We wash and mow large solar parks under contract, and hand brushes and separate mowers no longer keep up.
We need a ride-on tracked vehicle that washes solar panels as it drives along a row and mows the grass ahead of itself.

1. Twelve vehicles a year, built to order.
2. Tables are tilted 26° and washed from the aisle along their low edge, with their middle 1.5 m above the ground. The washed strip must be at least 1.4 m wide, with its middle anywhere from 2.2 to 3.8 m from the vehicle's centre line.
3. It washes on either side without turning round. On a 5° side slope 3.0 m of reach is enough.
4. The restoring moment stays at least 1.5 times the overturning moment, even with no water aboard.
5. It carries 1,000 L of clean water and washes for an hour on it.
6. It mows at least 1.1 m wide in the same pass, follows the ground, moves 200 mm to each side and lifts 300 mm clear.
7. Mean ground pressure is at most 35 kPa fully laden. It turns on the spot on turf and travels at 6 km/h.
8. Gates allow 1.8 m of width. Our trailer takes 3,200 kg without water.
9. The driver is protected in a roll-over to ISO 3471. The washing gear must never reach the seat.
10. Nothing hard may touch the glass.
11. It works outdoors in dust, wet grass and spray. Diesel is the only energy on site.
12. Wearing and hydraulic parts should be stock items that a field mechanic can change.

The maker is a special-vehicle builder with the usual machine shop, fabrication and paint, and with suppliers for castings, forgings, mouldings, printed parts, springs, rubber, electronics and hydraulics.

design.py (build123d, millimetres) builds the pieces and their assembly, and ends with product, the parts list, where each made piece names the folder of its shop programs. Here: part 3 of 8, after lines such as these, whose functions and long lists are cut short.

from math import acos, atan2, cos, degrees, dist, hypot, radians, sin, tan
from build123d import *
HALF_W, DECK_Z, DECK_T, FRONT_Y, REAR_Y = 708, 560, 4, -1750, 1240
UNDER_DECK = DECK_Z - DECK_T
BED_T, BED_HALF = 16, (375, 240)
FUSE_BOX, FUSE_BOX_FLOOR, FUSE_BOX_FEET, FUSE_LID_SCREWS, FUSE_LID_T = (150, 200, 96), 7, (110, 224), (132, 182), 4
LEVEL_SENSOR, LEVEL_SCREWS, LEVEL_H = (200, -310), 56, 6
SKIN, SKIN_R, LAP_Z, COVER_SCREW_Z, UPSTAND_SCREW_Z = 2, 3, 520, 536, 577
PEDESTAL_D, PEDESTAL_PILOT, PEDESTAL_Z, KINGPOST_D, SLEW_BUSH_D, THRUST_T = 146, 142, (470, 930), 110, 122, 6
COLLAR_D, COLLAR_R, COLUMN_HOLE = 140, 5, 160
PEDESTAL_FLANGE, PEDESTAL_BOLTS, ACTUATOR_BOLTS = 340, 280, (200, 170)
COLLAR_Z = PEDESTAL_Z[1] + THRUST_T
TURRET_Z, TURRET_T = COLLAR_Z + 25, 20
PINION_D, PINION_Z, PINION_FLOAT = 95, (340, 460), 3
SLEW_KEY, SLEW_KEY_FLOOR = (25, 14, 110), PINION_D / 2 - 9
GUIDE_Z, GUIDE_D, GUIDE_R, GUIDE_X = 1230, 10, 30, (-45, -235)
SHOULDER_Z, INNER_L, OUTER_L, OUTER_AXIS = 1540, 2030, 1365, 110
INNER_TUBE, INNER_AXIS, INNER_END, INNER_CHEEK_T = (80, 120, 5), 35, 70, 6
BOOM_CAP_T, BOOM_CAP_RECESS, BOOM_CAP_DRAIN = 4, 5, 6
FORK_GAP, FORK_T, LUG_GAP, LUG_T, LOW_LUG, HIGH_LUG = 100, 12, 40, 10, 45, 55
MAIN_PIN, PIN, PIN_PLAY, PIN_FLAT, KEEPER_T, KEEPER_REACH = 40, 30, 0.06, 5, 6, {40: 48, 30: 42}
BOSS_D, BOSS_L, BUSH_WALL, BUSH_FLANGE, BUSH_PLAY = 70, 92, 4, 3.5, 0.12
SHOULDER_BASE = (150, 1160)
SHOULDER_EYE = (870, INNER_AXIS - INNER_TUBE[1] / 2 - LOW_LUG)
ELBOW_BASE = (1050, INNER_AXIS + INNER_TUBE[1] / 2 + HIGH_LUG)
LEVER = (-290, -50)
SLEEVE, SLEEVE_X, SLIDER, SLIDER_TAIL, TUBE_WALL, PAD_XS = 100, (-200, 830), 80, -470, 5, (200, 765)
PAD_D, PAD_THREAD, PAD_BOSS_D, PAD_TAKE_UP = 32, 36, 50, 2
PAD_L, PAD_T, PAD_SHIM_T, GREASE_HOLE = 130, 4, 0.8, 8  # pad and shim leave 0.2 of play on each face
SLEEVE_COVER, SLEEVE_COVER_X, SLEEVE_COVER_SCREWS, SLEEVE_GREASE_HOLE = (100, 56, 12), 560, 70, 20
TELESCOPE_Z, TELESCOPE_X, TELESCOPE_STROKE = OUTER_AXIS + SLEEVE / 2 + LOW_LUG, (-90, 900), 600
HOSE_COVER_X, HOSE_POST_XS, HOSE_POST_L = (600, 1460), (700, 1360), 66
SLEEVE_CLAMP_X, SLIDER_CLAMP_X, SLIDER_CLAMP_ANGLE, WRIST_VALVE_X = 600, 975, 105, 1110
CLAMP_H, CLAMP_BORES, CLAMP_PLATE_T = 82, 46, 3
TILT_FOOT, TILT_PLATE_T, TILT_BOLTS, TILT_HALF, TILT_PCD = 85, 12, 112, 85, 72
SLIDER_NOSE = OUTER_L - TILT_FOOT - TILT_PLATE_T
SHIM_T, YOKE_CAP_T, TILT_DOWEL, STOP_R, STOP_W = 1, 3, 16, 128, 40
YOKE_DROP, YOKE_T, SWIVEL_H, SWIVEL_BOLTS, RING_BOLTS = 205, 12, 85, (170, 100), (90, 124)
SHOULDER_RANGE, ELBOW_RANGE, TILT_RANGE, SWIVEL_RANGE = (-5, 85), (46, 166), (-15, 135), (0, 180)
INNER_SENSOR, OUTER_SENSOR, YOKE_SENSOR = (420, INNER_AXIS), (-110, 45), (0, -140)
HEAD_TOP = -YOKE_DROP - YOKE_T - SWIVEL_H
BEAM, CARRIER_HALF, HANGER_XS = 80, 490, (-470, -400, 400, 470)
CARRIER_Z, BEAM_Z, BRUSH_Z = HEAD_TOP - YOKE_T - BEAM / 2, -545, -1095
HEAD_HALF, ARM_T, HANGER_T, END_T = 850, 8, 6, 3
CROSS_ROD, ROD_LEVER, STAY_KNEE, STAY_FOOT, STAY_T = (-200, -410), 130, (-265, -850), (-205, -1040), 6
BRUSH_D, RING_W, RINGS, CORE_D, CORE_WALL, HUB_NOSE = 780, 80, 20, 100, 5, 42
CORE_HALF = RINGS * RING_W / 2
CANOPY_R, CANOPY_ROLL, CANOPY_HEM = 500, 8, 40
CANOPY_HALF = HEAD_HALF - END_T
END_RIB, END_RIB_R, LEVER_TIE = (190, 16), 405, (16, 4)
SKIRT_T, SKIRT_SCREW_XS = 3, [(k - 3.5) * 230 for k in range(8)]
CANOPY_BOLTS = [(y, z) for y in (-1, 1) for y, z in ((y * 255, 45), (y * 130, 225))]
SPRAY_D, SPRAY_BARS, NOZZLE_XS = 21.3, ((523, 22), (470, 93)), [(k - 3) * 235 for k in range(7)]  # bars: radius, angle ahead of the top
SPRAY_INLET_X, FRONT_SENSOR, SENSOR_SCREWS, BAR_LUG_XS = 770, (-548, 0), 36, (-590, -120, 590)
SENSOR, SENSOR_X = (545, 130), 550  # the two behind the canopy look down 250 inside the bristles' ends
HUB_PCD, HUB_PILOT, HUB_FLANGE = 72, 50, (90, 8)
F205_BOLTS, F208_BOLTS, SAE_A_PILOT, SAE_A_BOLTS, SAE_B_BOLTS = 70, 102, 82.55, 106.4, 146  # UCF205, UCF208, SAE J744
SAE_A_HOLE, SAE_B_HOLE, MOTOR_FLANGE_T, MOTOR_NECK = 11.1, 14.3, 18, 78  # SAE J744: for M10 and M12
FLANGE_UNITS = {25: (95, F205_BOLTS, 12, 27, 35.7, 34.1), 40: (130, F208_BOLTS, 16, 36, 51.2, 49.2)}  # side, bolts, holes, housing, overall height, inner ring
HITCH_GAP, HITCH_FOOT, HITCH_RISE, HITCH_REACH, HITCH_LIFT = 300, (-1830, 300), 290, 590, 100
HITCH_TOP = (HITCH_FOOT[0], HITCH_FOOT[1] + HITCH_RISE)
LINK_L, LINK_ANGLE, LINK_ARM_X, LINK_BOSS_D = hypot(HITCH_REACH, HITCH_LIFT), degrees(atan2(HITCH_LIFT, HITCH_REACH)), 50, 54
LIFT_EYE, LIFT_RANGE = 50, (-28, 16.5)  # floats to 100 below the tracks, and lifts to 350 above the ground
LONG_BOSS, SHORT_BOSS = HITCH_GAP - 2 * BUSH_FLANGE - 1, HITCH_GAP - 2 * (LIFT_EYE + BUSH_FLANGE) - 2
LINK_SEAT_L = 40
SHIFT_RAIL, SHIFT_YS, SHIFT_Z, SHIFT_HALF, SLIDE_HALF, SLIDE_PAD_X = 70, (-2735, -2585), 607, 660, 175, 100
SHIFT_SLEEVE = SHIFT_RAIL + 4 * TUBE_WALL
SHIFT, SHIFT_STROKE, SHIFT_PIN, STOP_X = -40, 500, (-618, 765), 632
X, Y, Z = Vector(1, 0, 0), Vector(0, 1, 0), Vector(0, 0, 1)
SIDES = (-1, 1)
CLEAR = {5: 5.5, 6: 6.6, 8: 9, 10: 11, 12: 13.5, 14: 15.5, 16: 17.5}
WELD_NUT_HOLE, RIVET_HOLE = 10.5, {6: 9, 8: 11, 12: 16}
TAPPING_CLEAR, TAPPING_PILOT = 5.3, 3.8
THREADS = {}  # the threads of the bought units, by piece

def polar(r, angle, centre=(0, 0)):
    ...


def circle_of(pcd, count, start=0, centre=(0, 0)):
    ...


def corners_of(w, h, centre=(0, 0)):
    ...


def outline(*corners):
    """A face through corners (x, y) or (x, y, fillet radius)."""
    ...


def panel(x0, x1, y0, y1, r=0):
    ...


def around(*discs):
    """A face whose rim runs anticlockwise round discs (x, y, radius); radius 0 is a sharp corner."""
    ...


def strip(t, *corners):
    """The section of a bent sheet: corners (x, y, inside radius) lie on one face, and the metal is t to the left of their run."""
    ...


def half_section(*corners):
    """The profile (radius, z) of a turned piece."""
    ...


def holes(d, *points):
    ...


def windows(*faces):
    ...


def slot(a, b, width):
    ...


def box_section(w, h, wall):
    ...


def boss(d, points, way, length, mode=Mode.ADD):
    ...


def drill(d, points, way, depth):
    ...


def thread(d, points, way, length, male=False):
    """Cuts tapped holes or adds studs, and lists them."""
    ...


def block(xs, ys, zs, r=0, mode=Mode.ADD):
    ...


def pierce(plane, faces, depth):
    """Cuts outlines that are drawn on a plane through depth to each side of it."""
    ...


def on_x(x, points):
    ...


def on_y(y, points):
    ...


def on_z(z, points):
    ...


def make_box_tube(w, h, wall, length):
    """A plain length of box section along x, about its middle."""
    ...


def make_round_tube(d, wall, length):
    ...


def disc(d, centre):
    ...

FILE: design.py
def make_fuse_lid():
    """Drawn without its gasket"""
    with BuildPart() as part:
        with BuildSketch():
            RectangleRounded(*FUSE_BOX[:2], 9)
            holes(CLEAR[5], *corners_of(*FUSE_LID_SCREWS))
        extrude(amount=FUSE_LID_T)
    return part.part


def make_level_sensor():
    """Two-axis inclinometer on z = 0, with a socket in each long side for the bus to come and go."""
    with BuildPart() as part:
        with BuildSketch():
            RectangleRounded(LEVEL_SCREWS + 16, 40, 8)
            holes(CLEAR[6], *circle_of(LEVEL_SCREWS, 2))
        extrude(amount=LEVEL_H)
        block((-20, 20), (-20, 20), (2, 24), 3)
        boss(14, [(0, -32, 14)], Y, 64)
    return part.part


# ---------------------------------------------------------------- pins, bushes and cylinders


def make_pin(d, grip):
    """Ground pin, about the middle of its fork; the keeper straddles two flats just outside the fork at +z, so that the pin cannot turn."""
    r, face, low, top = (d - PIN_PLAY) / 2, grip / 2, -grip / 2 - 4, grip / 2 + KEEPER_T + 7
    with BuildPart() as part:
        revolve(half_section((0, low), (r - 1.5, low), (r, low + 1.5), (r, top - 1.5), (r - 1.5, top), (0, top)), Axis.Z)
        for s in SIDES:
            block((-d, d), sorted((s * (d / 2 - PIN_FLAT), s * d)), (face - 0.2, face + KEEPER_T + 0.2), mode=Mode.SUBTRACT)
    return part.part


def make_boom_pin():
    return make_pin(MAIN_PIN, FORK_GAP + 2 * FORK_T)


def make_fork_pin():
    return make_pin(PIN, FORK_GAP + 2 * FORK_T)


def make_lug_pin():
    return make_pin(PIN, LUG_GAP + 2 * LUG_T)


def make_post_pin():
    return make_pin(PIN, SHIFT_RAIL + 2 * LUG_T)


def make_hitch_pin():
    return make_pin(PIN, HITCH_GAP + 2 * FORK_T)


def make_keeper(d):
    """Drop-shaped fork that sits on a pin's flats and takes one M10 bolt."""
    half = d / 2 - PIN_FLAT + 0.2
    with BuildPart() as part:
        with BuildSketch():
            add(around((0, 0, d / 2 + 8), (KEEPER_REACH[d], 0, 14)))
            windows(panel(-d, d / 2 + 0.5, -half, half, 3), panel(-d, -d * 0.4, -d, d))
            holes(CLEAR[10], (KEEPER_REACH[d], 0))
        extrude(amount=KEEPER_T)
    return part.part


def make_boom_keeper():
    return make_keeper(MAIN_PIN)


def make_pin_keeper():
    return make_keeper(PIN)


def pin_hole(d, centre, keeper_angle):
    """H7, reamed in line through the welded fork."""
    holes(d, centre)
    holes(10, polar(KEEPER_REACH[d], keeper_angle, centre))


def make_bush(d, outside, length, flange_d, flange_t, mouth=0.8):
    """Flanged bronze bush, 0.09 tight in its seat, which closes its bore by nearly as much; the flange stands on z = 0."""
    r, seat = (d + BUSH_PLAY) / 2, outside / 2 + 0.045
    with BuildPart() as part:
        revolve(half_section((r, -length), (seat - 0.4, -length), (seat, 1.5 - length), (seat, 0), (flange_d / 2, 0), (flange_d / 2, flange_t), (r + mouth, flange_t), (r, flange_t - mouth)), Axis.Z)
    return part.part


def make_boom_bush():
    return make_bush(MAIN_PIN, MAIN_PIN + 2 * BUSH_WALL, 36, 62, BUSH_FLANGE)


def make_hitch_bush():
    return make_bush(PIN, PIN + 2 * BUSH_WALL, 36, 48, BUSH_FLANGE)


def make_slew_bush():
    return make_bush(KINGPOST_D, SLEW_BUSH_D, 60, COLLAR_D, THRUST_T, COLLAR_R)


def make_boss(d, seat, length, depth):
    """Tube about its middle, with an H7 seat for a bush at each end and a grease nipple between them."""
    upper = [(seat / 2 + 0.8, length / 2), (seat / 2, length / 2 - 0.8)] + ([(seat / 2, length / 2 - depth), (seat / 2 - 1, length / 2 - depth)] if depth else [])
    with BuildPart() as part:
        revolve(half_section((d / 2, -length / 2), (d / 2, length / 2), *upper, *[(r, -z) for r, z in upper[::-1]]), Axis.Z)
        drill(8, [(0, 0, 0)], X, d)
    return part.part


def make_grease_nipple():
    """DIN 71412 A, M8 x 1."""
    with BuildPart() as part:
        with BuildSketch():
            RegularPolygon(4.5, 6, major_radius=False)
        extrude(amount=3)
        revolve(half_section((0, 3), (2.5, 3), (2.5, 6), (3.25, 7.5), (2.2, 10), (0, 10)), Axis.Z)
        THREADS["Grease nipple"] = [{**t, "pitch": 1} for t in thread(8, [(0, 0, 0)], -Z, 5.5, male=True)]
        drill(2, [(0, 0, 10)], -Z, 16)
    return part.part


def make_boom_boss():
    return make_boss(BOSS_D, MAIN_PIN + 2 * BUSH_WALL, BOSS_L + 0.4, 0)


def make_long_boss():
    return make_boss(LINK_BOSS_D, PIN + 2 * BUSH_WALL, LONG_BOSS, LINK_SEAT_L)


def make_short_boss():
    return make_boss(LINK_BOSS_D, PIN + 2 * BUSH_WALL, SHORT_BOSS, LINK_SEAT_L)


def liner(length, tube, t, keys, greased=False):
    """Fills the flat inside one face of a tube, below z = 0, with a hole for each key"""
    with BuildPart() as part:
        with BuildSketch():
            RectangleRounded(length, tube - 4 * TUBE_WALL - 0.4, 3)
            holes(PAD_D + 0.2, *[(x, 0) for x in keys])
            if greased:
                holes(GREASE_HOLE + 2, (0, 0))
        extrude(amount=-t)
    return part.part


def make_wear_pad():
    return liner(PAD_L, SLEEVE, PAD_T, [0])


def make_pad_shim():
    """Chosen to take up the tubes' tolerance and the wear; with its key drawn, shim and pad slide out along the tube."""
    return liner(PAD_L, SLEEVE, PAD_SHIM_T, [0])


def make_shift_pad():
    """As long as the sleeve, so that a blow on the mower's corner goes from the rails' corners into the carriage's cheeks."""
    return liner(2 * SLIDE_HALF, SHIFT_SLEEVE, PAD_T, (-SLIDE_PAD_X, SLIDE_PAD_X), greased=True)


def make_shift_shim():
    return liner(2 * SLIDE_HALF, SHIFT_SLEEVE, PAD_SHIM_T, (-SLIDE_PAD_X, SLIDE_PAD_X), greased=True)


def make_pad_key():
    """Acetal peg that holds a pad and its shim against sliding. It is pushed in through the outer tube's face at z = 0, and stops short of the pad's face."""
    r, face = PAD_D / 2 + 0.03, 0.8 - 2 * TUBE_WALL
    with BuildPart() as part:
        revolve(half_section((0, face), (r - 0.5, face), (r, face + 0.5), (r, PAD_TAKE_UP), (0, PAD_TAKE_UP)), Axis.Z)
    return part.part


def make_pad_boss():
    with BuildPart() as part:
        with BuildSketch():
            Circle(PAD_BOSS_D / 2)
            holes(PAD_THREAD, (0, 0))
        extrude(amount=FORK_T)
    return part.part


def make_pad_plug():
    """Its tip at z = 0 keeps a pad's key in, and follows it when a shim is added."""
    with BuildPart() as part:
        THREADS["Pad plug"] = thread(PAD_THREAD, [(0, 0, FORK_T)], -Z, FORK_T, male=True)
        with BuildSketch(Plane.XY.offset(FORK_T)):
            RegularPolygon(7, 6, major_radius=False)
        extrude(amount=-7, mode=Mode.SUBTRACT)
    return part.part


def eye(width):
    """With its grease nipple; the bronze bush in it is not drawn apart"""
    boss(56, [(0, -width / 2, 0)], Y, width)
    boss(7, [(0, 0, 0)], Z, 36)


def make_barrel(bore, rod, stroke, eye_width, start=40, valve=None, sensor=False):
    """Barrel of a double-acting cylinder along x, with two G3/8 ports; without an eye it hangs in a trunnion block and carries a check valve.
    A holding valve stands on the "top" port, or on the "side" with both ports and a pipe to the rod's end."""
    end, stop_tube, r = start + stroke + 90, 0 if eye_width else 49.5, bore / 2
    with BuildPart() as part:
        if eye_width:
            eye(eye_width)
            block((18, start + 2), (-17, 17), (-20, 20))
        boss(bore + 10, [(start, 0, 0)], X, end - start)
        boss(bore + 16, [(end - 28, 0, 0)], X, 28)
        if valve == "side":
            block((start + 15, start + 85), (-r - 34, -r), (-20, 20), 3)
            boss(20, [(start + x, -r, 0) for x in (34, 66)], -Y, 42)
            boss(12, [(start + 80, -r - 20, 0)], X, end - start - 130)
            boss(20, [(end - 50, 0, 0)], -Y, r + 30)
        else:
            boss(20, [(start + 30, 0, 0), (end - 50, 0, 0)], Z, r + 22)
        if valve == "top":
            block((start + 44, start + 110), (-22, 22), (r - 2, r + 40), 3)
        if sensor:
            block((start + 10, start + 60), (-15, 15), (r, r + 26), 3)
        if eye_width:
            drill(PIN, [(0, -eye_width / 2, 0)], Y, eye_width)
        else:
            block((-28, 28), (-SHIFT_SLEEVE / 2, SHIFT_SLEEVE / 2), (-32, 32))
            block((70, 125), (-20, 20), (20, 85), 3)
            THREADS["Shift barrel"] = [t for s in SIDES for t in thread(12, [(0, s * SHIFT_SLEEVE / 2, 0)], -s * Y, 20)]
        drill(bore, [(start + 20 + stop_tube, 0, 0)], X, stroke + 35 - 2 * stop_tube)
        drill(rod + 0.1, [(start + 20 + stop_tube, 0, 0)], X, end - start)
    return part.part


def make_rod(bore, rod, closed, eye_width):
    """Piston and chromed rod, from the rod's eye back along -x; closed is the way from that eye to the barrel's floor."""
    with BuildPart() as part:
        eye(eye_width)
        boss(min(rod, eye_width - 4), [(-20, 0, 0)], -X, 30)  # the neck clears the lugs
        boss(rod, [(-45, 0, 0)], -X, closed - 55)
        boss(bore - 0.1, [(-closed, 0, 0)], X, 35)
        drill(PIN, [(0, -eye_width / 2, 0)], Y, eye_width)
    return part.part


def turned(point, angle, origin=(0, 0)):
    return polar(hypot(*point), degrees(atan2(point[1], point[0])) + angle, origin)


def shoulder_eye(elevation):
    return turned(SHOULDER_EYE, elevation, (0, SHOULDER_Z))


def lever_eye(elbow):
    return turned(LEVER, -elbow, (INNER_L, 0))


def lift_eye(lift):
    return turned((-HITCH_REACH, HITCH_LIFT), -lift, HITCH_FOOT)


def ram(bore, rod, lengths, eyes, spare=3):
    """A cylinder that spans two pin distances with some to spare at each end: the sizes of its barrel and of its rod."""
    closed, stroke = min(lengths) - spare, abs(lengths[1] - lengths[0]) + 2 * spare
    return (bore, rod, round(stroke), eyes[0]), (bore, rod, round(closed) - 60, eyes[1])


SHOULDER_RAM = ram(70, 40, [dist(SHOULDER_BASE, shoulder_eye(a)) for a in SHOULDER_RANGE], (FORK_GAP - 1, LUG_GAP - 1))
ELBOW_RAM = ram(60, 30, [dist(ELBOW_BASE, lever_eye(a)) for a in ELBOW_RANGE], (LUG_GAP - 1, FORK_GAP - 1))
TELESCOPE_RAM = ram(40, 25, [TELESCOPE_X[1] - TELESCOPE_X[0] + s for s in (0, TELESCOPE_STROKE)], (LUG_GAP - 1, LUG_GAP - 1), 0)
LIFT_RAM = ram(40, 25, [dist(HITCH_TOP, lift_eye(a)) for a in LIFT_RANGE], (LIFT_EYE, LIFT_EYE))
SHIFT_FLOOR = -345
SHIFT_RAM = (40, 25, SHIFT_STROKE + 100, 0, SHIFT_FLOOR - 20), (40, 25, -SHIFT_PIN[0] - SHIFT_STROKE / 2 - SHIFT_FLOOR - 50, SHIFT_RAIL - 1)


# ---------------------------------------------------------------- slew column


def pedestal_bolts():
    return corners_of(PEDESTAL_BOLTS, PEDESTAL_BOLTS) + circle_of(PEDESTAL_BOLTS, 4)


def make_pedestal():
    """Its shoulder stands on the flange and sets the column's height; the pilot under it centres the actuator."""
    (low, top), shoulder, pilot, seat = PEDESTAL_Z, DECK_Z + 2 * BED_T, PEDESTAL_PILOT / 2 - 0.03, SLEW_BUSH_D / 2
    bore = [(seat + 0.8, top), (seat, top - 0.8), (seat, top - 64), (seat - 1, top - 64)]
    with BuildPart() as part:
        revolve(half_section((pilot - 1, low), (pilot, low + 1), (pilot, shoulder), (PEDESTAL_D / 2, shoulder), (PEDESTAL_D / 2, top), *bore, *[(r, low + top - z) for r, z in bore[::-1]]), Axis.Z)
        drill(8, [(0, 0, (low + top) / 2)], X, PEDESTAL_D)
    return part.part


def make_pedestal_flange():
    with BuildPart() as part:
        with BuildSketch():
            RectangleRounded(PEDESTAL_FLANGE, PEDESTAL_FLANGE, 25)
            holes(PEDESTAL_PILOT + 0.3, (0, 0))
            holes(CLEAR[16], *pedestal_bolts(), *corners_of(*ACTUATOR_BOLTS))
        extrude(amount=BED_T)
    return part.part


def make_pedestal_gusset():
    r = PEDESTAL_D / 2
    with BuildPart() as part:
        with BuildSketch(Plane.XZ):
            add(outline((r + 14, 0), (160, 0), (160, 20), (r + 18, 230), (r, 230), (r, 14)))
        extrude(amount=4, both=True)
    return part.part


def make_kingpost():
    """Runs in the two bushes and rests on the upper one with its filleted collar; its spigot goes through the turret's base.
    It slides on two keys (DIN 6885) in the actuator's pinion, which therefore takes neither weight nor lift."""
    r, pinion, low, step, top = KINGPOST_D / 2 - 0.04, PINION_D / 2 - 0.02, PINION_Z[0] + 1 - PINION_FLOAT, PINION_Z[1] + PINION_FLOAT, TURRET_Z + TURRET_T - 4
    with BuildPart() as part:
        revolve(half_section(
            (0, low), (pinion - 1, low), (pinion, low + 1), (pinion, step, 2), (r - 2, step), (r, step + 2), (r, COLLAR_Z, COLLAR_R),
            (COLLAR_D / 2, COLLAR_Z), (COLLAR_D / 2, TURRET_Z), (r, TURRET_Z), (r, top - 2), (r - 2, top), (0, top)), Axis.Z)
        for s in SIDES:
            extrude(Plane.YZ.offset(s * SLEW_KEY_FLOOR) * slot(*[(0, z) for z in slew_key_ends()], SLEW_KEY[0]), 12, dir=s * X, mode=Mode.SUBTRACT)
        drill(16, [(0, 0, low)], Z, 36)
    return part.part


def slew_key_ends():
    return [sum(PINION_Z) / 2 + s * (SLEW_KEY[2] - SLEW_KEY[0]) / 2 for s in SIDES]


def make_key(w, h, length):
    """DIN 6885 A, along z, standing out along x from the floor of its seat."""
    with BuildPart() as part:
        with BuildSketch(Plane.YZ):
            SlotOverall(length, w, rotation=90)
        extrude(amount=h)
    return part.part


def make_end_washer():
    with BuildPart() as part:
        with BuildSketch():
            Circle(PINION_D / 2 + 10)
            holes(CLEAR[16], (0, 0))
        extrude(amount=8)
    return part.part


def make_slew_actuator():
    """Twin-rack rotary actuator that hangs under the deck by its lantern, with the angle sensor on its front."""
    middle = sum(PINION_Z) / 2
    with BuildPart() as part:
        block((-125, 125), (-105, 105), (UNDER_DECK - 20, UNDER_DECK))
        boss(178, [(0, 0, PINION_Z[1])], Z, UNDER_DECK - PINION_Z[1])
        block((-82, 82), (-140, 140), (PINION_Z[0] + 3, PINION_Z[1] + 2), 8)
        boss(76, [(-330, y, middle) for y in (-150, 150)], X, 660)
        boss(20, [(x, y, middle) for x in (-300, 300) for y in (-150, 150)], Z, 55)
        boss(36, [(0, -120, PINION_Z[1])], Z, 30)
        drill(PEDESTAL_PILOT + 8, [(0, 0, PINION_Z[1] + 2)], Z, UNDER_DECK - PINION_Z[1] - 27)
        drill(PEDESTAL_PILOT, [(0, 0, UNDER_DECK)], -Z, 25)
        drill(130.1, [(0, 0, PINION_Z[0])], Z, 130)
        drill(152, [(0, 0, middle - 40)], Z, 80)
        drill(CLEAR[16], on_z(UNDER_DECK - 20, corners_of(*ACTUATOR_BOLTS)), Z, 20)
    return part.part


def make_slew_pinion():
    keyway, half = PINION_D / 2 + 5.4, SLEW_KEY[0] / 2 + 0.02
    with BuildPart() as part:
        boss(130, [(0, 0, PINION_Z[0] + 1)], Z, PINION_Z[1] - PINION_Z[0] - 1)
        boss(150, [(0, 0, sum(PINION_Z) / 2 - 39.8)], Z, 79.6)
        drill(PINION_D, [(0, 0, PINION_Z[0])], Z, 130)
        block((-keyway, keyway), (-half, half), PINION_Z, mode=Mode.SUBTRACT)
    return part.part


def make_turret_base():
    with BuildPart() as part:
        with BuildSketch():
            add(panel(-110, 200, -92, 92, 35))
            holes(KINGPOST_D + 0.3, (0, 0))
        extrude(amount=TURRET_T)
    return part.part


def make_turret_cheek():
    foot = TURRET_Z + TURRET_T
    with BuildPart() as part:
        with BuildSketch(Plane.XZ):
            add(around((-95, foot, 0), (185, foot, 0), (*SHOULDER_BASE, 55), (0, SHOULDER_Z, 78)))
            pin_hole(MAIN_PIN, (0, SHOULDER_Z), 225)
            pin_hole(PIN, SHOULDER_BASE, 225)
        extrude(amount=FORK_T / 2, both=True)
    return part.part


def make_turret_web():
    with BuildPart() as part:
        with BuildSketch(Plane.YZ):
            add(panel(-FORK_GAP / 2, FORK_GAP / 2, TURRET_Z + TURRET_T, SHOULDER_Z - 110))
        extrude(amount=4, both=True)
    return part.part


def guide_corners():
    half = FORK_GAP / 2 + FORK_T + GUIDE_D / 2
    return [(GUIDE_X[0], -half), (GUIDE_X[1], -half), (GUIDE_X[1], half), (GUIDE_X[0], half)]


def make_hose_guide():
    """Keeps the bundle close behind the turret as it slews."""
    with BuildPart() as part:
        with BuildLine(Plane.XZ) as path:
            FilletPolyline(*guide_corners(), radius=GUIDE_R)
        with BuildSketch(Plane(path.line @ 0, z_dir=path.line % 0)):
            Circle(GUIDE_D / 2)
        sweep(path=path.line)
    return part.part


# ---------------------------------------------------------------- booms


def make_inner_boom():
    with BuildPart() as part:
        with BuildSketch(Plane.YZ.offset(INNER_END)), Locations((0, INNER_AXIS)):
            box_section(*INNER_TUBE)
        extrude(amount=INNER_L - 2 * INNER_END)
        drill(RIVET_HOLE[8], [(x, -INNER_TUBE[0] / 2, INNER_AXIS) for x in HOSE_POST_XS], Y, INNER_TUBE[2])
        drill(RIVET_HOLE[6], on_y(INNER_TUBE[0] / 2, circle_of(LEVEL_SCREWS, 2, 0, INNER_SENSOR)), -Y, INNER_TUBE[2])
    return part.part


def make_boom_cap():
    """Welded all round into each end of the inner boom, so that the tube stays square under the slew's torsion; the hole vents and drains it"""
    w, h, wall = INNER_TUBE
    with BuildPart() as part:
        with BuildSketch(Plane.YZ):
            RectangleRounded(w - 2 * wall - 0.3, h - 2 * wall - 0.3, wall)
            holes(BOOM_CAP_DRAIN, (0, wall + 8 - h / 2))
        extrude(amount=BOOM_CAP_T)
    return part.part


def make_inner_cheek():
    """Laps the end of the inner boom and carries its boss."""
    with BuildPart() as part:
        with BuildSketch(Plane.XZ):
            add(around((0, 0, 50), (330, INNER_AXIS - 10, 28), (330, INNER_AXIS + 12, 28), (85, INNER_AXIS + 25, 22)))
            holes(BOSS_D + 0.3, (0, 0))
        extrude(amount=INNER_CHEEK_T / 2, both=True)
    return part.part


def make_lug(height, tail):
    """Cylinder lug about its pin; the cylinder leaves toward +x. A long tail spreads a large cylinder's force along the boom."""
    with BuildPart() as part:
        with BuildSketch(Plane.XZ):
            add(around((-tail, -height, 0), (32, -height, 0), (0, 0, 32), (-45, -14, 22) if tail < 100 else (-tail, 8 - height, 0)))
            pin_hole(PIN, (0, 0), 200)
        extrude(amount=LUG_T / 2, both=True)
    return part.part


def make_shoulder_lug():
    return make_lug(LOW_LUG, 190)


def make_elbow_lug():
    return make_lug(HIGH_LUG, 190)


def make_low_lug():
    return make_lug(LOW_LUG, 95)


def make_high_lug():
    return make_lug(HIGH_LUG, 95)


def make_hose_cover():
    with BuildPart() as part:
        with BuildSketch(Plane.YZ.offset(HOSE_COVER_X[0])):
            add(strip(SKIN, (-6, -52), (-HOSE_POST_L, -52, SKIN_R), (-HOSE_POST_L, 52, SKIN_R), (-6, 52)))
        extrude(amount=HOSE_COVER_X[1] - HOSE_COVER_X[0])
        drill(CLEAR[8], [(x, -HOSE_POST_L, 0) for x in HOSE_POST_XS], -Y, SKIN)
    return part.part


def make_spacer(name, length, stud):
    """Hexagon spacer, M8 male and female."""
    with BuildPart() as part:
        with BuildSketch():
            RegularPolygon(6.5, 6, major_radius=False)
        extrude(amount=length)
        THREADS[name] = thread(8, [(0, 0, 0)], -Z, stud, male=True) + thread(8, [(0, 0, length)], -Z, 16)
    return part.part


def pad_holes(xs, size, ways):
    for way in ways:
        drill(PAD_D, [X * x + way * (size / 2) for x in xs], -way, TUBE_WALL)


def make_sleeve():
    with BuildPart() as part:
        with BuildSketch(Plane.YZ.offset(SLEEVE_X[0])):
            box_section(SLEEVE, SLEEVE, TUBE_WALL)
        extrude(amount=SLEEVE_X[1] - SLEEVE_X[0])
        pad_holes(PAD_XS, SLEEVE, (Y, -Y, Z, -Z))
        drill(WELD_NUT_HOLE, [(SLEEVE_CLAMP_X, -SLEEVE / 2, 0)], Y, TUBE_WALL)
        drill(SLEEVE_GREASE_HOLE, [(SLEEVE_COVER_X, 0, -SLEEVE / 2)], Z, TUBE_WALL)
        drill(8, on_z(-SLEEVE / 2, circle_of(SLEEVE_COVER_SCREWS, 2, 0, (SLEEVE_COVER_X, 0))), Z, TUBE_WALL)
    return part.part


def make_sleeve_cover():
    """Shuts the hole under the sleeve through which the slider is greased."""
    with BuildPart() as part:
        with BuildSketch():
            RectangleRounded(*SLEEVE_COVER[:2], 6)
            holes(CLEAR[8], *circle_of(SLEEVE_COVER_SCREWS, 2))
        extrude(amount=SLEEVE_COVER[2])
    return part.part


def make_outer_cheek():
    """Fork of the elbow and the lever that its cylinder pulls; it also takes the plug of a rear pad's key."""
    with BuildPart() as part:
        with BuildSketch(Plane.XZ):
            add(around((*LEVER, 36), (0, 0, 50), (470, OUTER_AXIS - 25, 12), (470, OUTER_AXIS + 22, 12), (-180, OUTER_AXIS + 22, 12)))
            pin_hole(MAIN_PIN, (0, 0), 110)
            pin_hole(PIN, LEVER, 50)
            holes(PAD_THREAD, (PAD_XS[0], OUTER_AXIS))
            holes(6, *circle_of(LEVEL_SCREWS, 2, 0, OUTER_SENSOR))
        extrude(amount=FORK_T / 2, both=True)
    return part.part


def make_slider():
    with BuildPart() as part:
        with BuildSketch(Plane.YZ.offset(SLIDER_TAIL)):
            box_section(SLIDER, SLIDER, TUBE_WALL)
        extrude(amount=SLIDER_NOSE - SLIDER_TAIL)
        drill(WELD_NUT_HOLE, [(SLIDER_CLAMP_X, -SLIDER / 2, 0)], Y, TUBE_WALL)
        drill(RIVET_HOLE[8], [(WRIST_VALVE_X + x, -SLIDER / 2, 0) for x in (-45, 45)], Y, TUBE_WALL)
    return part.part


def make_slider_plate():
    with BuildPart() as part:
        with BuildSketch(Plane.YZ):
            RectangleRounded(TILT_BOLTS + 34, TILT_BOLTS + 34, 16)
            holes(CLEAR[12], *corners_of(TILT_BOLTS, TILT_BOLTS))
        extrude(amount=TILT_PLATE_T)
    return part.part


def make_hose_clamp():
    """Two stacked twin clamps for hoses along x; one M8 bolt draws them down on a weld nut. Their halves are drawn as one"""
    with BuildPart() as part:
        block((-16, 16), (-48, 48), (0, CLAMP_H), 3)
        drill(28, [(-16, y, z) for y in (-26, 26) for z in (CLAMP_BORES - 15.5, CLAMP_BORES + 15.5)], X, 32)
        drill(CLEAR[8], [(0, 0, 0)], Z, CLAMP_H)
        drill(17, [(0, 0, 0)], Z, 7)
    return part.part


def make_clamp_plate():
    with BuildPart() as part:
        with BuildSketch():
            RectangleRounded(30, 94, 3)
            holes(CLEAR[8], (0, 0))
        extrude(amount=CLAMP_PLATE_T)
    return part.part


def make_small_valve():
    """Aluminium selector block with two coils, on two M8 bolts."""
    with BuildPart() as part:
        block((-58, 58), (-32, 32), (0, 42), 2)
        boss(32, [(-18, 0, 40), (18, 0, 40)], Z, 48)
        boss(18, [(-18, -44, 22), (18, -44, 22)], Y, 88)
        boss(16, [(54, -18, 22), (54, 18, 22)], X, 16)
        drill(CLEAR[8], on_z(0, circle_of(90, 2)), Z, 42)
    return part.part


def make_water_valve():
    """Brass manifold with a seat valve for each spray bar, on two M8 bolts."""
    with BuildPart() as part:
        block((-58, 58), (-30, 30), (0, 42), 6)
        for x in (-18, 18):
            block((x - 16, x + 16), (-18, 18), (38, 88), 3)
        boss(16, [(-18, -44, 22), (18, -44, 22)], Y, 20)
        boss(18, [(54, -18, 22)], X, 16)
        drill(CLEAR[8], on_z(0, circle_of(90, 2)), Z, 42)
    return part.part


# ---------------------------------------------------------------- wrist


def make_tilt_actuator():
    """Housing of the helical rotary actuator, with its foot toward -x."""
    with BuildPart() as part:
        boss(140, [(0, -74, 0)], Y, 148)
        block((-TILT_FOOT, -30), (-70, 70), (-70, 70), 4)
        boss(20, [(0, -35, 0), (0, 35, 0)], Z, 84)
        drill(90.1, [(0, -74, 0)], Y, 148)
        THREADS["Tilt actuator"] = thread(12, on_x(-TILT_FOOT, corners_of(TILT_BOLTS, TILT_BOLTS)), X, 24)
    return part.part


def make_tilt_shaft():
    with BuildPart() as part:
        boss(90, [(0, -TILT_HALF, 0)], Y, 2 * TILT_HALF)
        boss(120, [(0, -TILT_HALF, 0), (0, 74.2, 0)], Y, TILT_HALF - 74.2)
        for s in SIDES:
            drill(TILT_DOWEL, [(0, s * TILT_HALF, 0)], -s * Y, 13)
        THREADS["Tilt shaft"] = [t for s in SIDES for t in thread(12, on_y(s * TILT_HALF, circle_of(TILT_PCD, 8)), -s * Y, 22)]
    return part.part


def make_yoke_cheek():
    with BuildPart() as part:
        with BuildSketch(Plane.XZ):
            add(around((0, 0, 76), (-100, -YOKE_DROP, 0), (100, -YOKE_DROP, 0)))
            holes(CLEAR[12], *circle_of(TILT_PCD, 8))
            holes(TILT_DOWEL, (0, 0))
            holes(6, *circle_of(LEVEL_SCREWS, 2, 0, YOKE_SENSOR))
        extrude(amount=LUG_T / 2, both=True)
    return part.part


def make_yoke_shim():
    """The yoke is welded 2 wider than the shaft and slips on freely; a shim of the thickness needed then fills each gap."""
    with BuildPart() as part:
        with BuildSketch():
            Circle(60)
            holes(CLEAR[12], *circle_of(TILT_PCD, 8))
            holes(TILT_DOWEL + 1, (0, 0))
        extrude(amount=SHIM_T)
    return part.part


def make_yoke_cap():
    """Spreads the eight bolts' clamp on the cheek; the dowel shows in its middle."""
    with BuildPart() as part:
        with BuildSketch():
            Circle(66)
            holes(CLEAR[12], *circle_of(TILT_PCD, 8))
            holes(2 * TILT_DOWEL, (0, 0))
        extrude(amount=YOKE_CAP_T)
    return part.part


def make_dowel(d, length):
    with BuildPart() as part:
        boss(d, [(0, 0, 0)], Z, length)
    return part.part


def make_yoke_base():
    """Its nose guides the hoses that go down to the head."""
    with BuildPart() as part:
        with BuildSketch():
            add(outline((-STOP_R - 16, -112, 45), (115, -112, 60), (335, -62, 20), (335, 62, 20), (115, 112, 60), (-STOP_R - 16, 112, 45)))
            holes(CLEAR[12], *corners_of(*SWIVEL_BOLTS))
            windows(panel(205, 318, -46, 46, 20))
        extrude(amount=-YOKE_T)
    return part.part

def make_swivel_stop():
    """Hangs from the yoke between the head plate's two ears, which end the swivel's half turn."""
    root, tip, half = -YOKE_DROP - YOKE_T, HEAD_TOP - YOKE_T + 2, STOP_W / 2
    with BuildPart() as part:
        with BuildSketch(Plane.YZ):
            add(outline((-2 * half, root), (-half, tip + 16), (-half, tip), (half, tip), (half, tip + 16), (2 * half, root)))
        extrude(amount=YOKE_T / 2, both=True)
    return part.part


def make_swivel_drive():
    """Housing of the worm slewing ring: at one end of the worm its orbital motor with the relief valve, at the other the encoder with its socket. It hangs from z = 0."""
    with BuildPart() as part:
        boss(226, [(0, 0, 0)], -Z, 60)
        boss(66, [(125, -105, -36)], Y, 200)
        boss(62, [(125, 95, -36)], Y, 110)
        block((95, 155), (200, 235), (-58, -14), 3)
        boss(58, [(125, -105, -36)], -Y, 45)
        boss(14, [(125, -150, -36)], -Y, 14)
        drill(120.1, [(0, 0, -15)], -Z, 50)
        drill(140, [(0, 0, -25)], -Z, 20)
        THREADS["Swivel drive"] = thread(12, on_z(0, corners_of(*SWIVEL_BOLTS)), -Z, 24)
    return part.part


def make_swivel_ring():
    with BuildPart() as part:
        revolve(half_section((30, -SWIVEL_H), (92, -SWIVEL_H), (92, -60.3), (60, -60.3), (60, -44.8), (69, -44.8), (69, -25.2), (60, -25.2), (60, -16), (30, -16)), Axis.Z)
        THREADS["Swivel ring"] = thread(12, on_z(-SWIVEL_H, corners_of(*RING_BOLTS)), Z, 22)
    return part.part


# ---------------------------------------------------------------- washing head


def make_head_plate():
    ear = STOP_R + 18
    with BuildPart() as part:
        with BuildSketch():
            add(outline((-ear, -85, 25), (ear, -85, 25), (ear, -STOP_W / 2, 3), (95, -STOP_W / 2, 4), (95, 85, 25), (-95, 85, 25), (-95, -STOP_W / 2, 4), (-ear, -STOP_W / 2, 3)))
            holes(CLEAR[12], *corners_of(*RING_BOLTS))
        extrude(amount=-YOKE_T)
    return part.part


def make_carrier_beam():
    with BuildPart() as part:
        add(make_box_tube(BEAM, BEAM, 4, 2 * CARRIER_HALF))
        drill(RIVET_HOLE[8], [(-250 + x, -BEAM / 2, 0) for x in (-45, 45)], Y, 4)
    return part.part


def make_head_beam():
    return make_box_tube(BEAM, BEAM, 3, 2 * HEAD_HALF)


def make_hanger():
    """Ties the carrier beam to the long beam below it, and carries the cross rod on its nose."""
    (y, z), half = CROSS_ROD, BEAM / 2 + 0.2
    with BuildPart() as part:
        with BuildSketch(Plane.YZ):
            add(outline((62, BEAM_Z - 20, 8), (62, CARRIER_Z + 62, 20), (-62, CARRIER_Z + 62, 20), (y - 32, z + 24, 22), (y - 32, z - 24, 22), (-62, BEAM_Z - 20, 8)))
            windows(panel(-half, half, CARRIER_Z - half - 0.2, CARRIER_Z + BEAM / 2, 8), panel(-half, half, BEAM_Z - 60, BEAM_Z + BEAM / 2, 6))
            holes(30.3, CROSS_ROD)
        extrude(amount=HANGER_T / 2, both=True)
    return part.part


def make_rod_plug():
    """Drawn without its ribs"""
    with BuildPart() as part:
        revolve(half_section((0, -12), (11.5, -12), (12.52, -10), (12.52, 0), (15, 0), (15, 4, 3), (0, 4)), Axis.Z)
    return part.part


def make_cross_rod():
    return make_round_tube(30, 2.5, 2 * HEAD_HALF + 130)


def make_stay():
    """Lever on the end of the cross rod, and the curved strap from it down to the arm; they are one plate"""
    (y, z), half = CROSS_ROD, 20
    with BuildPart() as part:
        with BuildSketch(Plane.YZ):
            add(around((y, z, 32), (y + ROD_LEVER, z, 14)))
            add(strip(2 * half, (y - half, z), (STAY_KNEE[0] - half, STAY_KNEE[1], 400), (STAY_FOOT[0] - half, STAY_FOOT[1])))
            holes(30.3, CROSS_ROD)
        extrude(amount=STAY_T / 2, both=True)
    return part.part


def make_lever_tie():
    """Thin link from the lever's tip down to the arm's rib."""
    with BuildPart() as part:
        with BuildSketch(Plane.YZ):
            add(slot((CROSS_ROD[0] + ROD_LEVER, CROSS_ROD[1]), (-38, BEAM_Z), LEVER_TIE[0]))
        extrude(amount=LEVER_TIE[1] / 2, both=True)
    return part.part


def arm_sketch():
    """The D-shaped cheek at each end of the head, about the brush's axis, and its neck up to the beam."""
    top = BEAM_Z - BRUSH_Z + 52
    with BuildSketch(Plane.YZ) as sketch:
        Circle(300)
        Rectangle(700, 400, align=(Align.CENTER, Align.MAX), rotation=CANOPY_ROLL, mode=Mode.SUBTRACT)
        add(around((0, 0, 82), (42, top - 14, 14), (-42, top - 14, 14)))
        holes(CLEAR[8], *canopy_bolts())
    return sketch.sketch


def canopy_bolts():
    return [turned(p, CANOPY_ROLL) for p in CANOPY_BOLTS]


def make_bearing_arm():
    with BuildPart() as part:
        extrude(arm_sketch(), ARM_T / 2, both=True)
        drill(40, [(-ARM_T, 0, 0)], X, 2 * ARM_T)
        drill(CLEAR[10], on_x(-ARM_T, corners_of(F205_BOLTS, F205_BOLTS)), X, 2 * ARM_T)
    return part.part


def make_motor_arm():
    with BuildPart() as part:
        extrude(arm_sketch(), ARM_T / 2, both=True)
        drill(SAE_A_PILOT + 0.25, [(-ARM_T, 0, 0)], X, 2 * ARM_T)
        drill(CLEAR[12], on_x(-ARM_T, circle_of(SAE_A_BOLTS, 2)), X, 2 * ARM_T)
    return part.part


def make_arm_rib():
    return make_box_tube(30, 60, 3, BEAM_Z - BRUSH_Z - 60)


def on_canopy(r, angle):
    """A point (y, z) about the brush's axis, angle degrees ahead of straight up."""
    return polar(r, 90 + angle)


def canopy_edge(side):
    """The outside of the straight hem at the front (-1) or rear (1) edge: y up along it, z outward."""
    normal = Vector(0, *polar(side, CANOPY_ROLL))
    return Plane(normal * CANOPY_R, x_dir=-side * X, z_dir=normal)


def make_canopy():
    """Rolled half shell with a straight hem along each edge."""
    r, hem = CANOPY_R, CANOPY_HEM
    with BuildPart() as part:
        with BuildSketch(Plane.YZ):
            with BuildLine():
                for radius in (r, r - SKIN):
                    ends = [turned(p, CANOPY_ROLL) for p in ((radius, -hem), (radius, 0), (0, radius), (-radius, 0), (-radius, -hem))]
                    Line(*ends[:2]), ThreePointArc(*ends[1:4]), Line(*ends[3:])
                for s in SIDES:
                    Line(turned((s * r, -hem), CANOPY_ROLL), turned((s * (r - SKIN), -hem), CANOPY_ROLL))
            make_face()
        extrude(amount=CANOPY_HALF, both=True)
        for s in SIDES:
            pierce(canopy_edge(s), [disc(TAPPING_PILOT, (x, -hem + 14)) for x in SKIRT_SCREW_XS], 4)
        for (_, angle), d, xs in zip(SPRAY_BARS, (22, 26), (NOZZLE_XS, [SPRAY_INLET_X])):
            way = Vector(0, *on_canopy(1, angle))
            drill(d, [X * x + way * (r - 10) for x in xs], way, 20)
    return part.part


def make_canopy_end():
    r, ear = CANOPY_R + 6, on_canopy(*SPRAY_BARS[0])
    with BuildPart() as part:
        with BuildSketch(Plane.YZ):
            Circle(r)
            Rectangle(3 * r, 2 * r, align=(Align.CENTER, Align.MAX), rotation=CANOPY_ROLL, mode=Mode.SUBTRACT)
            add(Rot(0, 0, CANOPY_ROLL) * outline((-r, 0), (-r, -CANOPY_HEM, 8), (-r + 150, -CANOPY_HEM, 30), (-r + 230, 0)))
            add(Rot(0, 0, CANOPY_ROLL) * outline((r, 0), (r - 230, 0), (r - 150, -CANOPY_HEM, 30), (r, -CANOPY_HEM, 8)))
            add(around((*ear, 18), (*on_canopy(r - 40, SPRAY_BARS[0][1]), 40)))
            holes(170, (0, 0))
            holes(CLEAR[8], *canopy_bolts(), *[on_canopy(*bar) for bar in SPRAY_BARS])
        extrude(amount=END_T / 2, both=True)
    return part.part


def make_end_rib():
    """Stiffens the canopy's end along its lower edge, from the arm out to the hem."""
    with BuildPart() as part:
        with BuildSketch(Plane.YZ):
            Rectangle(END_RIB[0], END_RIB[1], align=(Align.CENTER, Align.MIN))
        extrude(amount=END_T / 2, both=True)
    return part.part


def sensor_holes(centre):
    holes(CLEAR[6], *circle_of(SENSOR_SCREWS, 2, 90, centre))
    holes(10.5, centre)


def sensor_fin(y, z):
    """Stands out from the canopy and holds a distance sensor at (y, z)."""
    side = 1 if y > 0 else -1
    with BuildPart() as part:
        with BuildSketch(Plane.YZ):
            add(outline((side * 400, z - 45), (y + side * 22, z - 45, 10), (y + side * 22, z + 45, 25), (side * 400, z + 145)))
            holes(2 * CANOPY_R, (0, 0))
            sensor_holes((y, z))
        extrude(amount=END_T / 2, both=True)
    return part.part


def make_sensor_fin():
    return sensor_fin(*FRONT_SENSOR)


def make_rear_fin():
    return sensor_fin(*SENSOR)


def make_bar_lug():
    """Stands on the canopy and cradles the upper spray bar, whose axis is at the origin."""
    drop = SPRAY_BARS[0][0]
    with BuildPart() as part:
        with BuildSketch(Plane.YZ):
            add(outline((-34, -30), (34, -30), (20, 18, 8), (-20, 18, 8)))
            holes(2 * CANOPY_R, (0, -drop))
            windows(slot((0, 0), (-60, 0), SPRAY_D + 0.6))
        extrude(amount=4, both=True)
    return part.part


def make_skirt(height):
    with BuildPart() as part:
        with BuildSketch():
            add(panel(-CANOPY_HALF, CANOPY_HALF, 14 - height, 14, 3))
            holes(6, *[(x, 0) for x in SKIRT_SCREW_XS])
        extrude(amount=SKIRT_T)
    return part.part


def make_front_skirt():
    return make_skirt(150)


def make_rear_skirt():
    return make_skirt(55)


def make_skirt_strip():
    with BuildPart() as part:
        with BuildSketch():
            RectangleRounded(2 * CANOPY_HALF, 24, 3)
            holes(TAPPING_CLEAR, *[(x, 0) for x in SKIRT_SCREW_XS])
        extrude(amount=SKIN)
    return part.part


def make_spray_bar():
    """Seven nozzle holes toward -z and the inlet toward -y, all M10 x 1."""
    with BuildPart() as part:
        with BuildSketch(Plane.YZ):
            Circle(SPRAY_D / 2)
            Circle(SPRAY_D / 2 - 3.2, mode=Mode.SUBTRACT)
        extrude(amount=CANOPY_HALF - 20, both=True)
        drill(10, [(x, 0, 0) for x in NOZZLE_XS], -Z, SPRAY_D)
        drill(10, [(SPRAY_INLET_X, 0, 0)], -Y, SPRAY_D)
    return part.part


def make_bar_plug():
    with BuildPart() as part:
        revolve(half_section((0, -26), (6.8, -26), (7.35, -25.4), (7.35, -20), (SPRAY_D / 2, -20), (SPRAY_D / 2, -0.5), (SPRAY_D / 2 - 0.5, 0), (0, 0)), Axis.Z)
        drill(8, [(0, 0, 0)], -Z, 15)
    return part.part


def make_fitting(name, length, bore):
    """Nozzle or hose tail, M10 x 1; z = 0 bears on the spray bar."""
    with BuildPart() as part:
        with BuildSketch():
            RegularPolygon(7, 6, major_radius=False)
        extrude(amount=7)
        boss(11, [(0, 0, 7)], Z, length - 7)
        THREADS[name] = [{**t, "pitch": 1} for t in thread(10, [(0, 0, 0)], -Z, 5, male=True)]
        drill(bore, [(0, 0, -5)], Z, length + 5)
    return part.part


def make_sensor():
    """Looks along -z; its lead leaves through the plate that it is screwed to, well out of the beam."""
    with BuildPart() as part:
        block((0, 34), (-17, 17), (-32, 32), 3)
        boss(26, [(17, 0, -30)], -Z, 14)
        boss(10, [(0, 0, 0)], -X, 12)
        THREADS["Distance sensor"] = thread(6, [(0, 0, s * SENSOR_SCREWS / 2) for s in SIDES], X, 12)
    return part.part


def make_brush_core():
    return make_round_tube(CORE_D, CORE_WALL, 2 * CORE_HALF - 20)


def make_core_key():
    with BuildPart() as part:
        with BuildSketch():
            Rectangle(8, 15)
        extrude(amount=CORE_HALF - 30, both=True)
    return part.part


def make_core_plug():
    """Welded into the core's end at z = 0."""
    spigot, bore = CORE_D / 2 - CORE_WALL - 0.1, HUB_PILOT / 2
    with BuildPart() as part:
        revolve(half_section((bore, -28), (spigot - 1, -28), (spigot, -27), (spigot, -10), (CORE_D / 2, -10), (CORE_D / 2, 0), (bore + 0.8, 0), (bore, -0.8)), Axis.Z)
        drill(8, on_z(0, circle_of(HUB_PCD, 6)), -Z, 18)
    return part.part


def make_core_hub():
    """Stainless hub on a pilot in the plug; its flange clamps the end disc. Bore 25 with an 8 keyway for the motor's shaft, and a set screw."""
    pilot, rim, top = HUB_PILOT / 2 - 0.03, HUB_FLANGE[0] / 2, END_T + HUB_FLANGE[1]
    with BuildPart() as part:
        revolve(half_section((12.5, -20), (pilot - 1, -20), (pilot, -19), (pilot, END_T), (rim, END_T), (rim, top), (25, top), (25, HUB_NOSE - 1), (24, HUB_NOSE), (13.3, HUB_NOSE), (12.5, HUB_NOSE - 0.8)), Axis.Z)
        block((0, 15.8), (-4, 4), (-20, HUB_NOSE), mode=Mode.SUBTRACT)
        drill(CLEAR[8], on_z(END_T, circle_of(HUB_PCD, 6)), Z, HUB_FLANGE[1])
        drill(8, [(0, 0, 26)], -X, 25)
    return part.part


def make_core_disc():
    with BuildPart() as part:
        with BuildSketch():
            Circle(85)
            holes(HUB_PILOT + 0.5, (0, 0))
            holes(CLEAR[8], *circle_of(HUB_PCD, 6))
        extrude(amount=END_T)
    return part.part


def make_brush_ring():
    """Keyed hub with its polyethylene strands, drawn as solid tufts that stand out as they do at speed"""
    tufts = 45
    with BuildPart() as part:
        with BuildSketch():
            add(outline(*[polar(r, (k + f) * 360 / tufts) for k in range(tufts) for r, f in ((150, 0), (BRUSH_D / 2, 0.1), (BRUSH_D / 2, 0.9))]))
            holes(CORE_D + 0.6, (0, 0))
            windows(panel(-CORE_D / 2 - 8.5, CORE_D / 2 + 8.5, -7.8, 7.8))
        extrude(amount=RING_W)
    return part.part


def make_brush_stub():
    with BuildPart() as part:
        revolve(half_section((0, 0), (11.7, 0), (12.48, 0.8), (12.48, 119.2), (11.7, 120), (0, 120)), Axis.Z)
    return part.part


def make_hydraulic_motor(d, length, nose, hole):
    """Housing behind an SAE A two-bolt flange at z = 0, with a neck that clears the nuts and the ports toward +y. Orbital motors are sold with holes of 13.5."""
    with BuildPart() as part:
        with BuildSketch():
            add(around((-SAE_A_BOLTS / 2, 0, 14), (0, 0, 50), (SAE_A_BOLTS / 2, 0, 14), (0, 0, 50)))
        extrude(amount=-MOTOR_FLANGE_T)
        boss(MOTOR_NECK, [(0, 0, 0)], -Z, length)
        boss(d, [(0, 0, -length)], Z, length - 70)
        boss(SAE_A_PILOT, [(0, 0, 0)], Z, 6)
        boss(64, [(0, 0, 0)], Z, nose)
        boss(28, [(x, 0, 35 - length) for x in (-20, 20)], Y, d / 2 + 14)
        drill(35.1, [(0, 0, nose)], -Z, nose + 60)
        drill(hole, on_z(0, circle_of(SAE_A_BOLTS, 2)), -Z, MOTOR_FLANGE_T)
    return part.part


def make_motor_shaft(nose, length):
    """Shaft 25 with its key 8 x 7."""
    with BuildPart() as part:
        boss(35, [(0, 0, -59.8)], Z, 59.8 + nose)
        boss(24.98, [(0, 0, nose)], Z, length - nose)
        block((0, 15.5), (-3.98, 3.98), (length - 36, length - 3))
    return part.part


def make_flange_unit(bore):
    """Cast housing of a four-bolt flange bearing, on z = 0."""
    side, bolts, hole, height = FLANGE_UNITS[bore][:4]
    with BuildPart() as part:
        with BuildSketch():
            RectangleRounded(side, side, (side - bolts) / 2)
            holes(hole, *corners_of(bolts, bolts))
        extrude(amount=14)
        revolve(half_section((0, 14), (bore + 10, 14), (bore + 6, height), (0, height)), Axis.Z)
        drill(bore * 1.35 + 0.2, [(0, 0, 0)], Z, 50)
        drill(bore * 1.6, [(0, 0, 9.8)], Z, 8.4)
    return part.part


def insert_screw(bore):
    return FLANGE_UNITS[bore][4] - 4.5


def make_flange_insert(name, bore):
    top, width = FLANGE_UNITS[bore][4:]
    with BuildPart() as part:
        boss(bore * 1.35, [(0, 0, top)], -Z, width)
        boss(bore * 1.6 - 0.2, [(0, 0, 10)], Z, 8)
        drill(bore, [(0, 0, 0)], Z, 60)
        THREADS[name] = thread(6, [(bore * 0.675, 0, insert_screw(bore))], -X, bore * 0.175 + 1)
    return part.part


# ---------------------------------------------------------------- hitch and side shift


def make_hitch_cheek():
    with BuildPart() as part:
        with BuildSketch(Plane.YZ):
            add(around((*HITCH_FOOT, 45), (FRONT_Y - 8, HITCH_FOOT[1] - 100, 0), (FRONT_Y - 8, HITCH_TOP[1] + 45, 0), (*HITCH_TOP, 45)))
            pin_hole(PIN, HITCH_FOOT, 90)
            pin_hole(PIN, HITCH_TOP, 270)
        extrude(amount=FORK_T / 2, both=True)
    return part.part


def make_link_arm():
    with BuildPart() as part:
        with BuildSketch(Plane.YZ):
            add(slot((0, 0), (LINK_L, 0), 84))
            holes(LINK_BOSS_D + 0.3, (0, 0), (LINK_L, 0))
        extrude(amount=LUG_T / 2, both=True)
    return part.part


def make_link_web():
    half = LINK_ARM_X - LUG_T / 2
    with BuildPart() as part:
        with BuildSketch():
            add(panel(-half, half, 70, LINK_L - 70))
        extrude(amount=3, both=True)
    return part.part
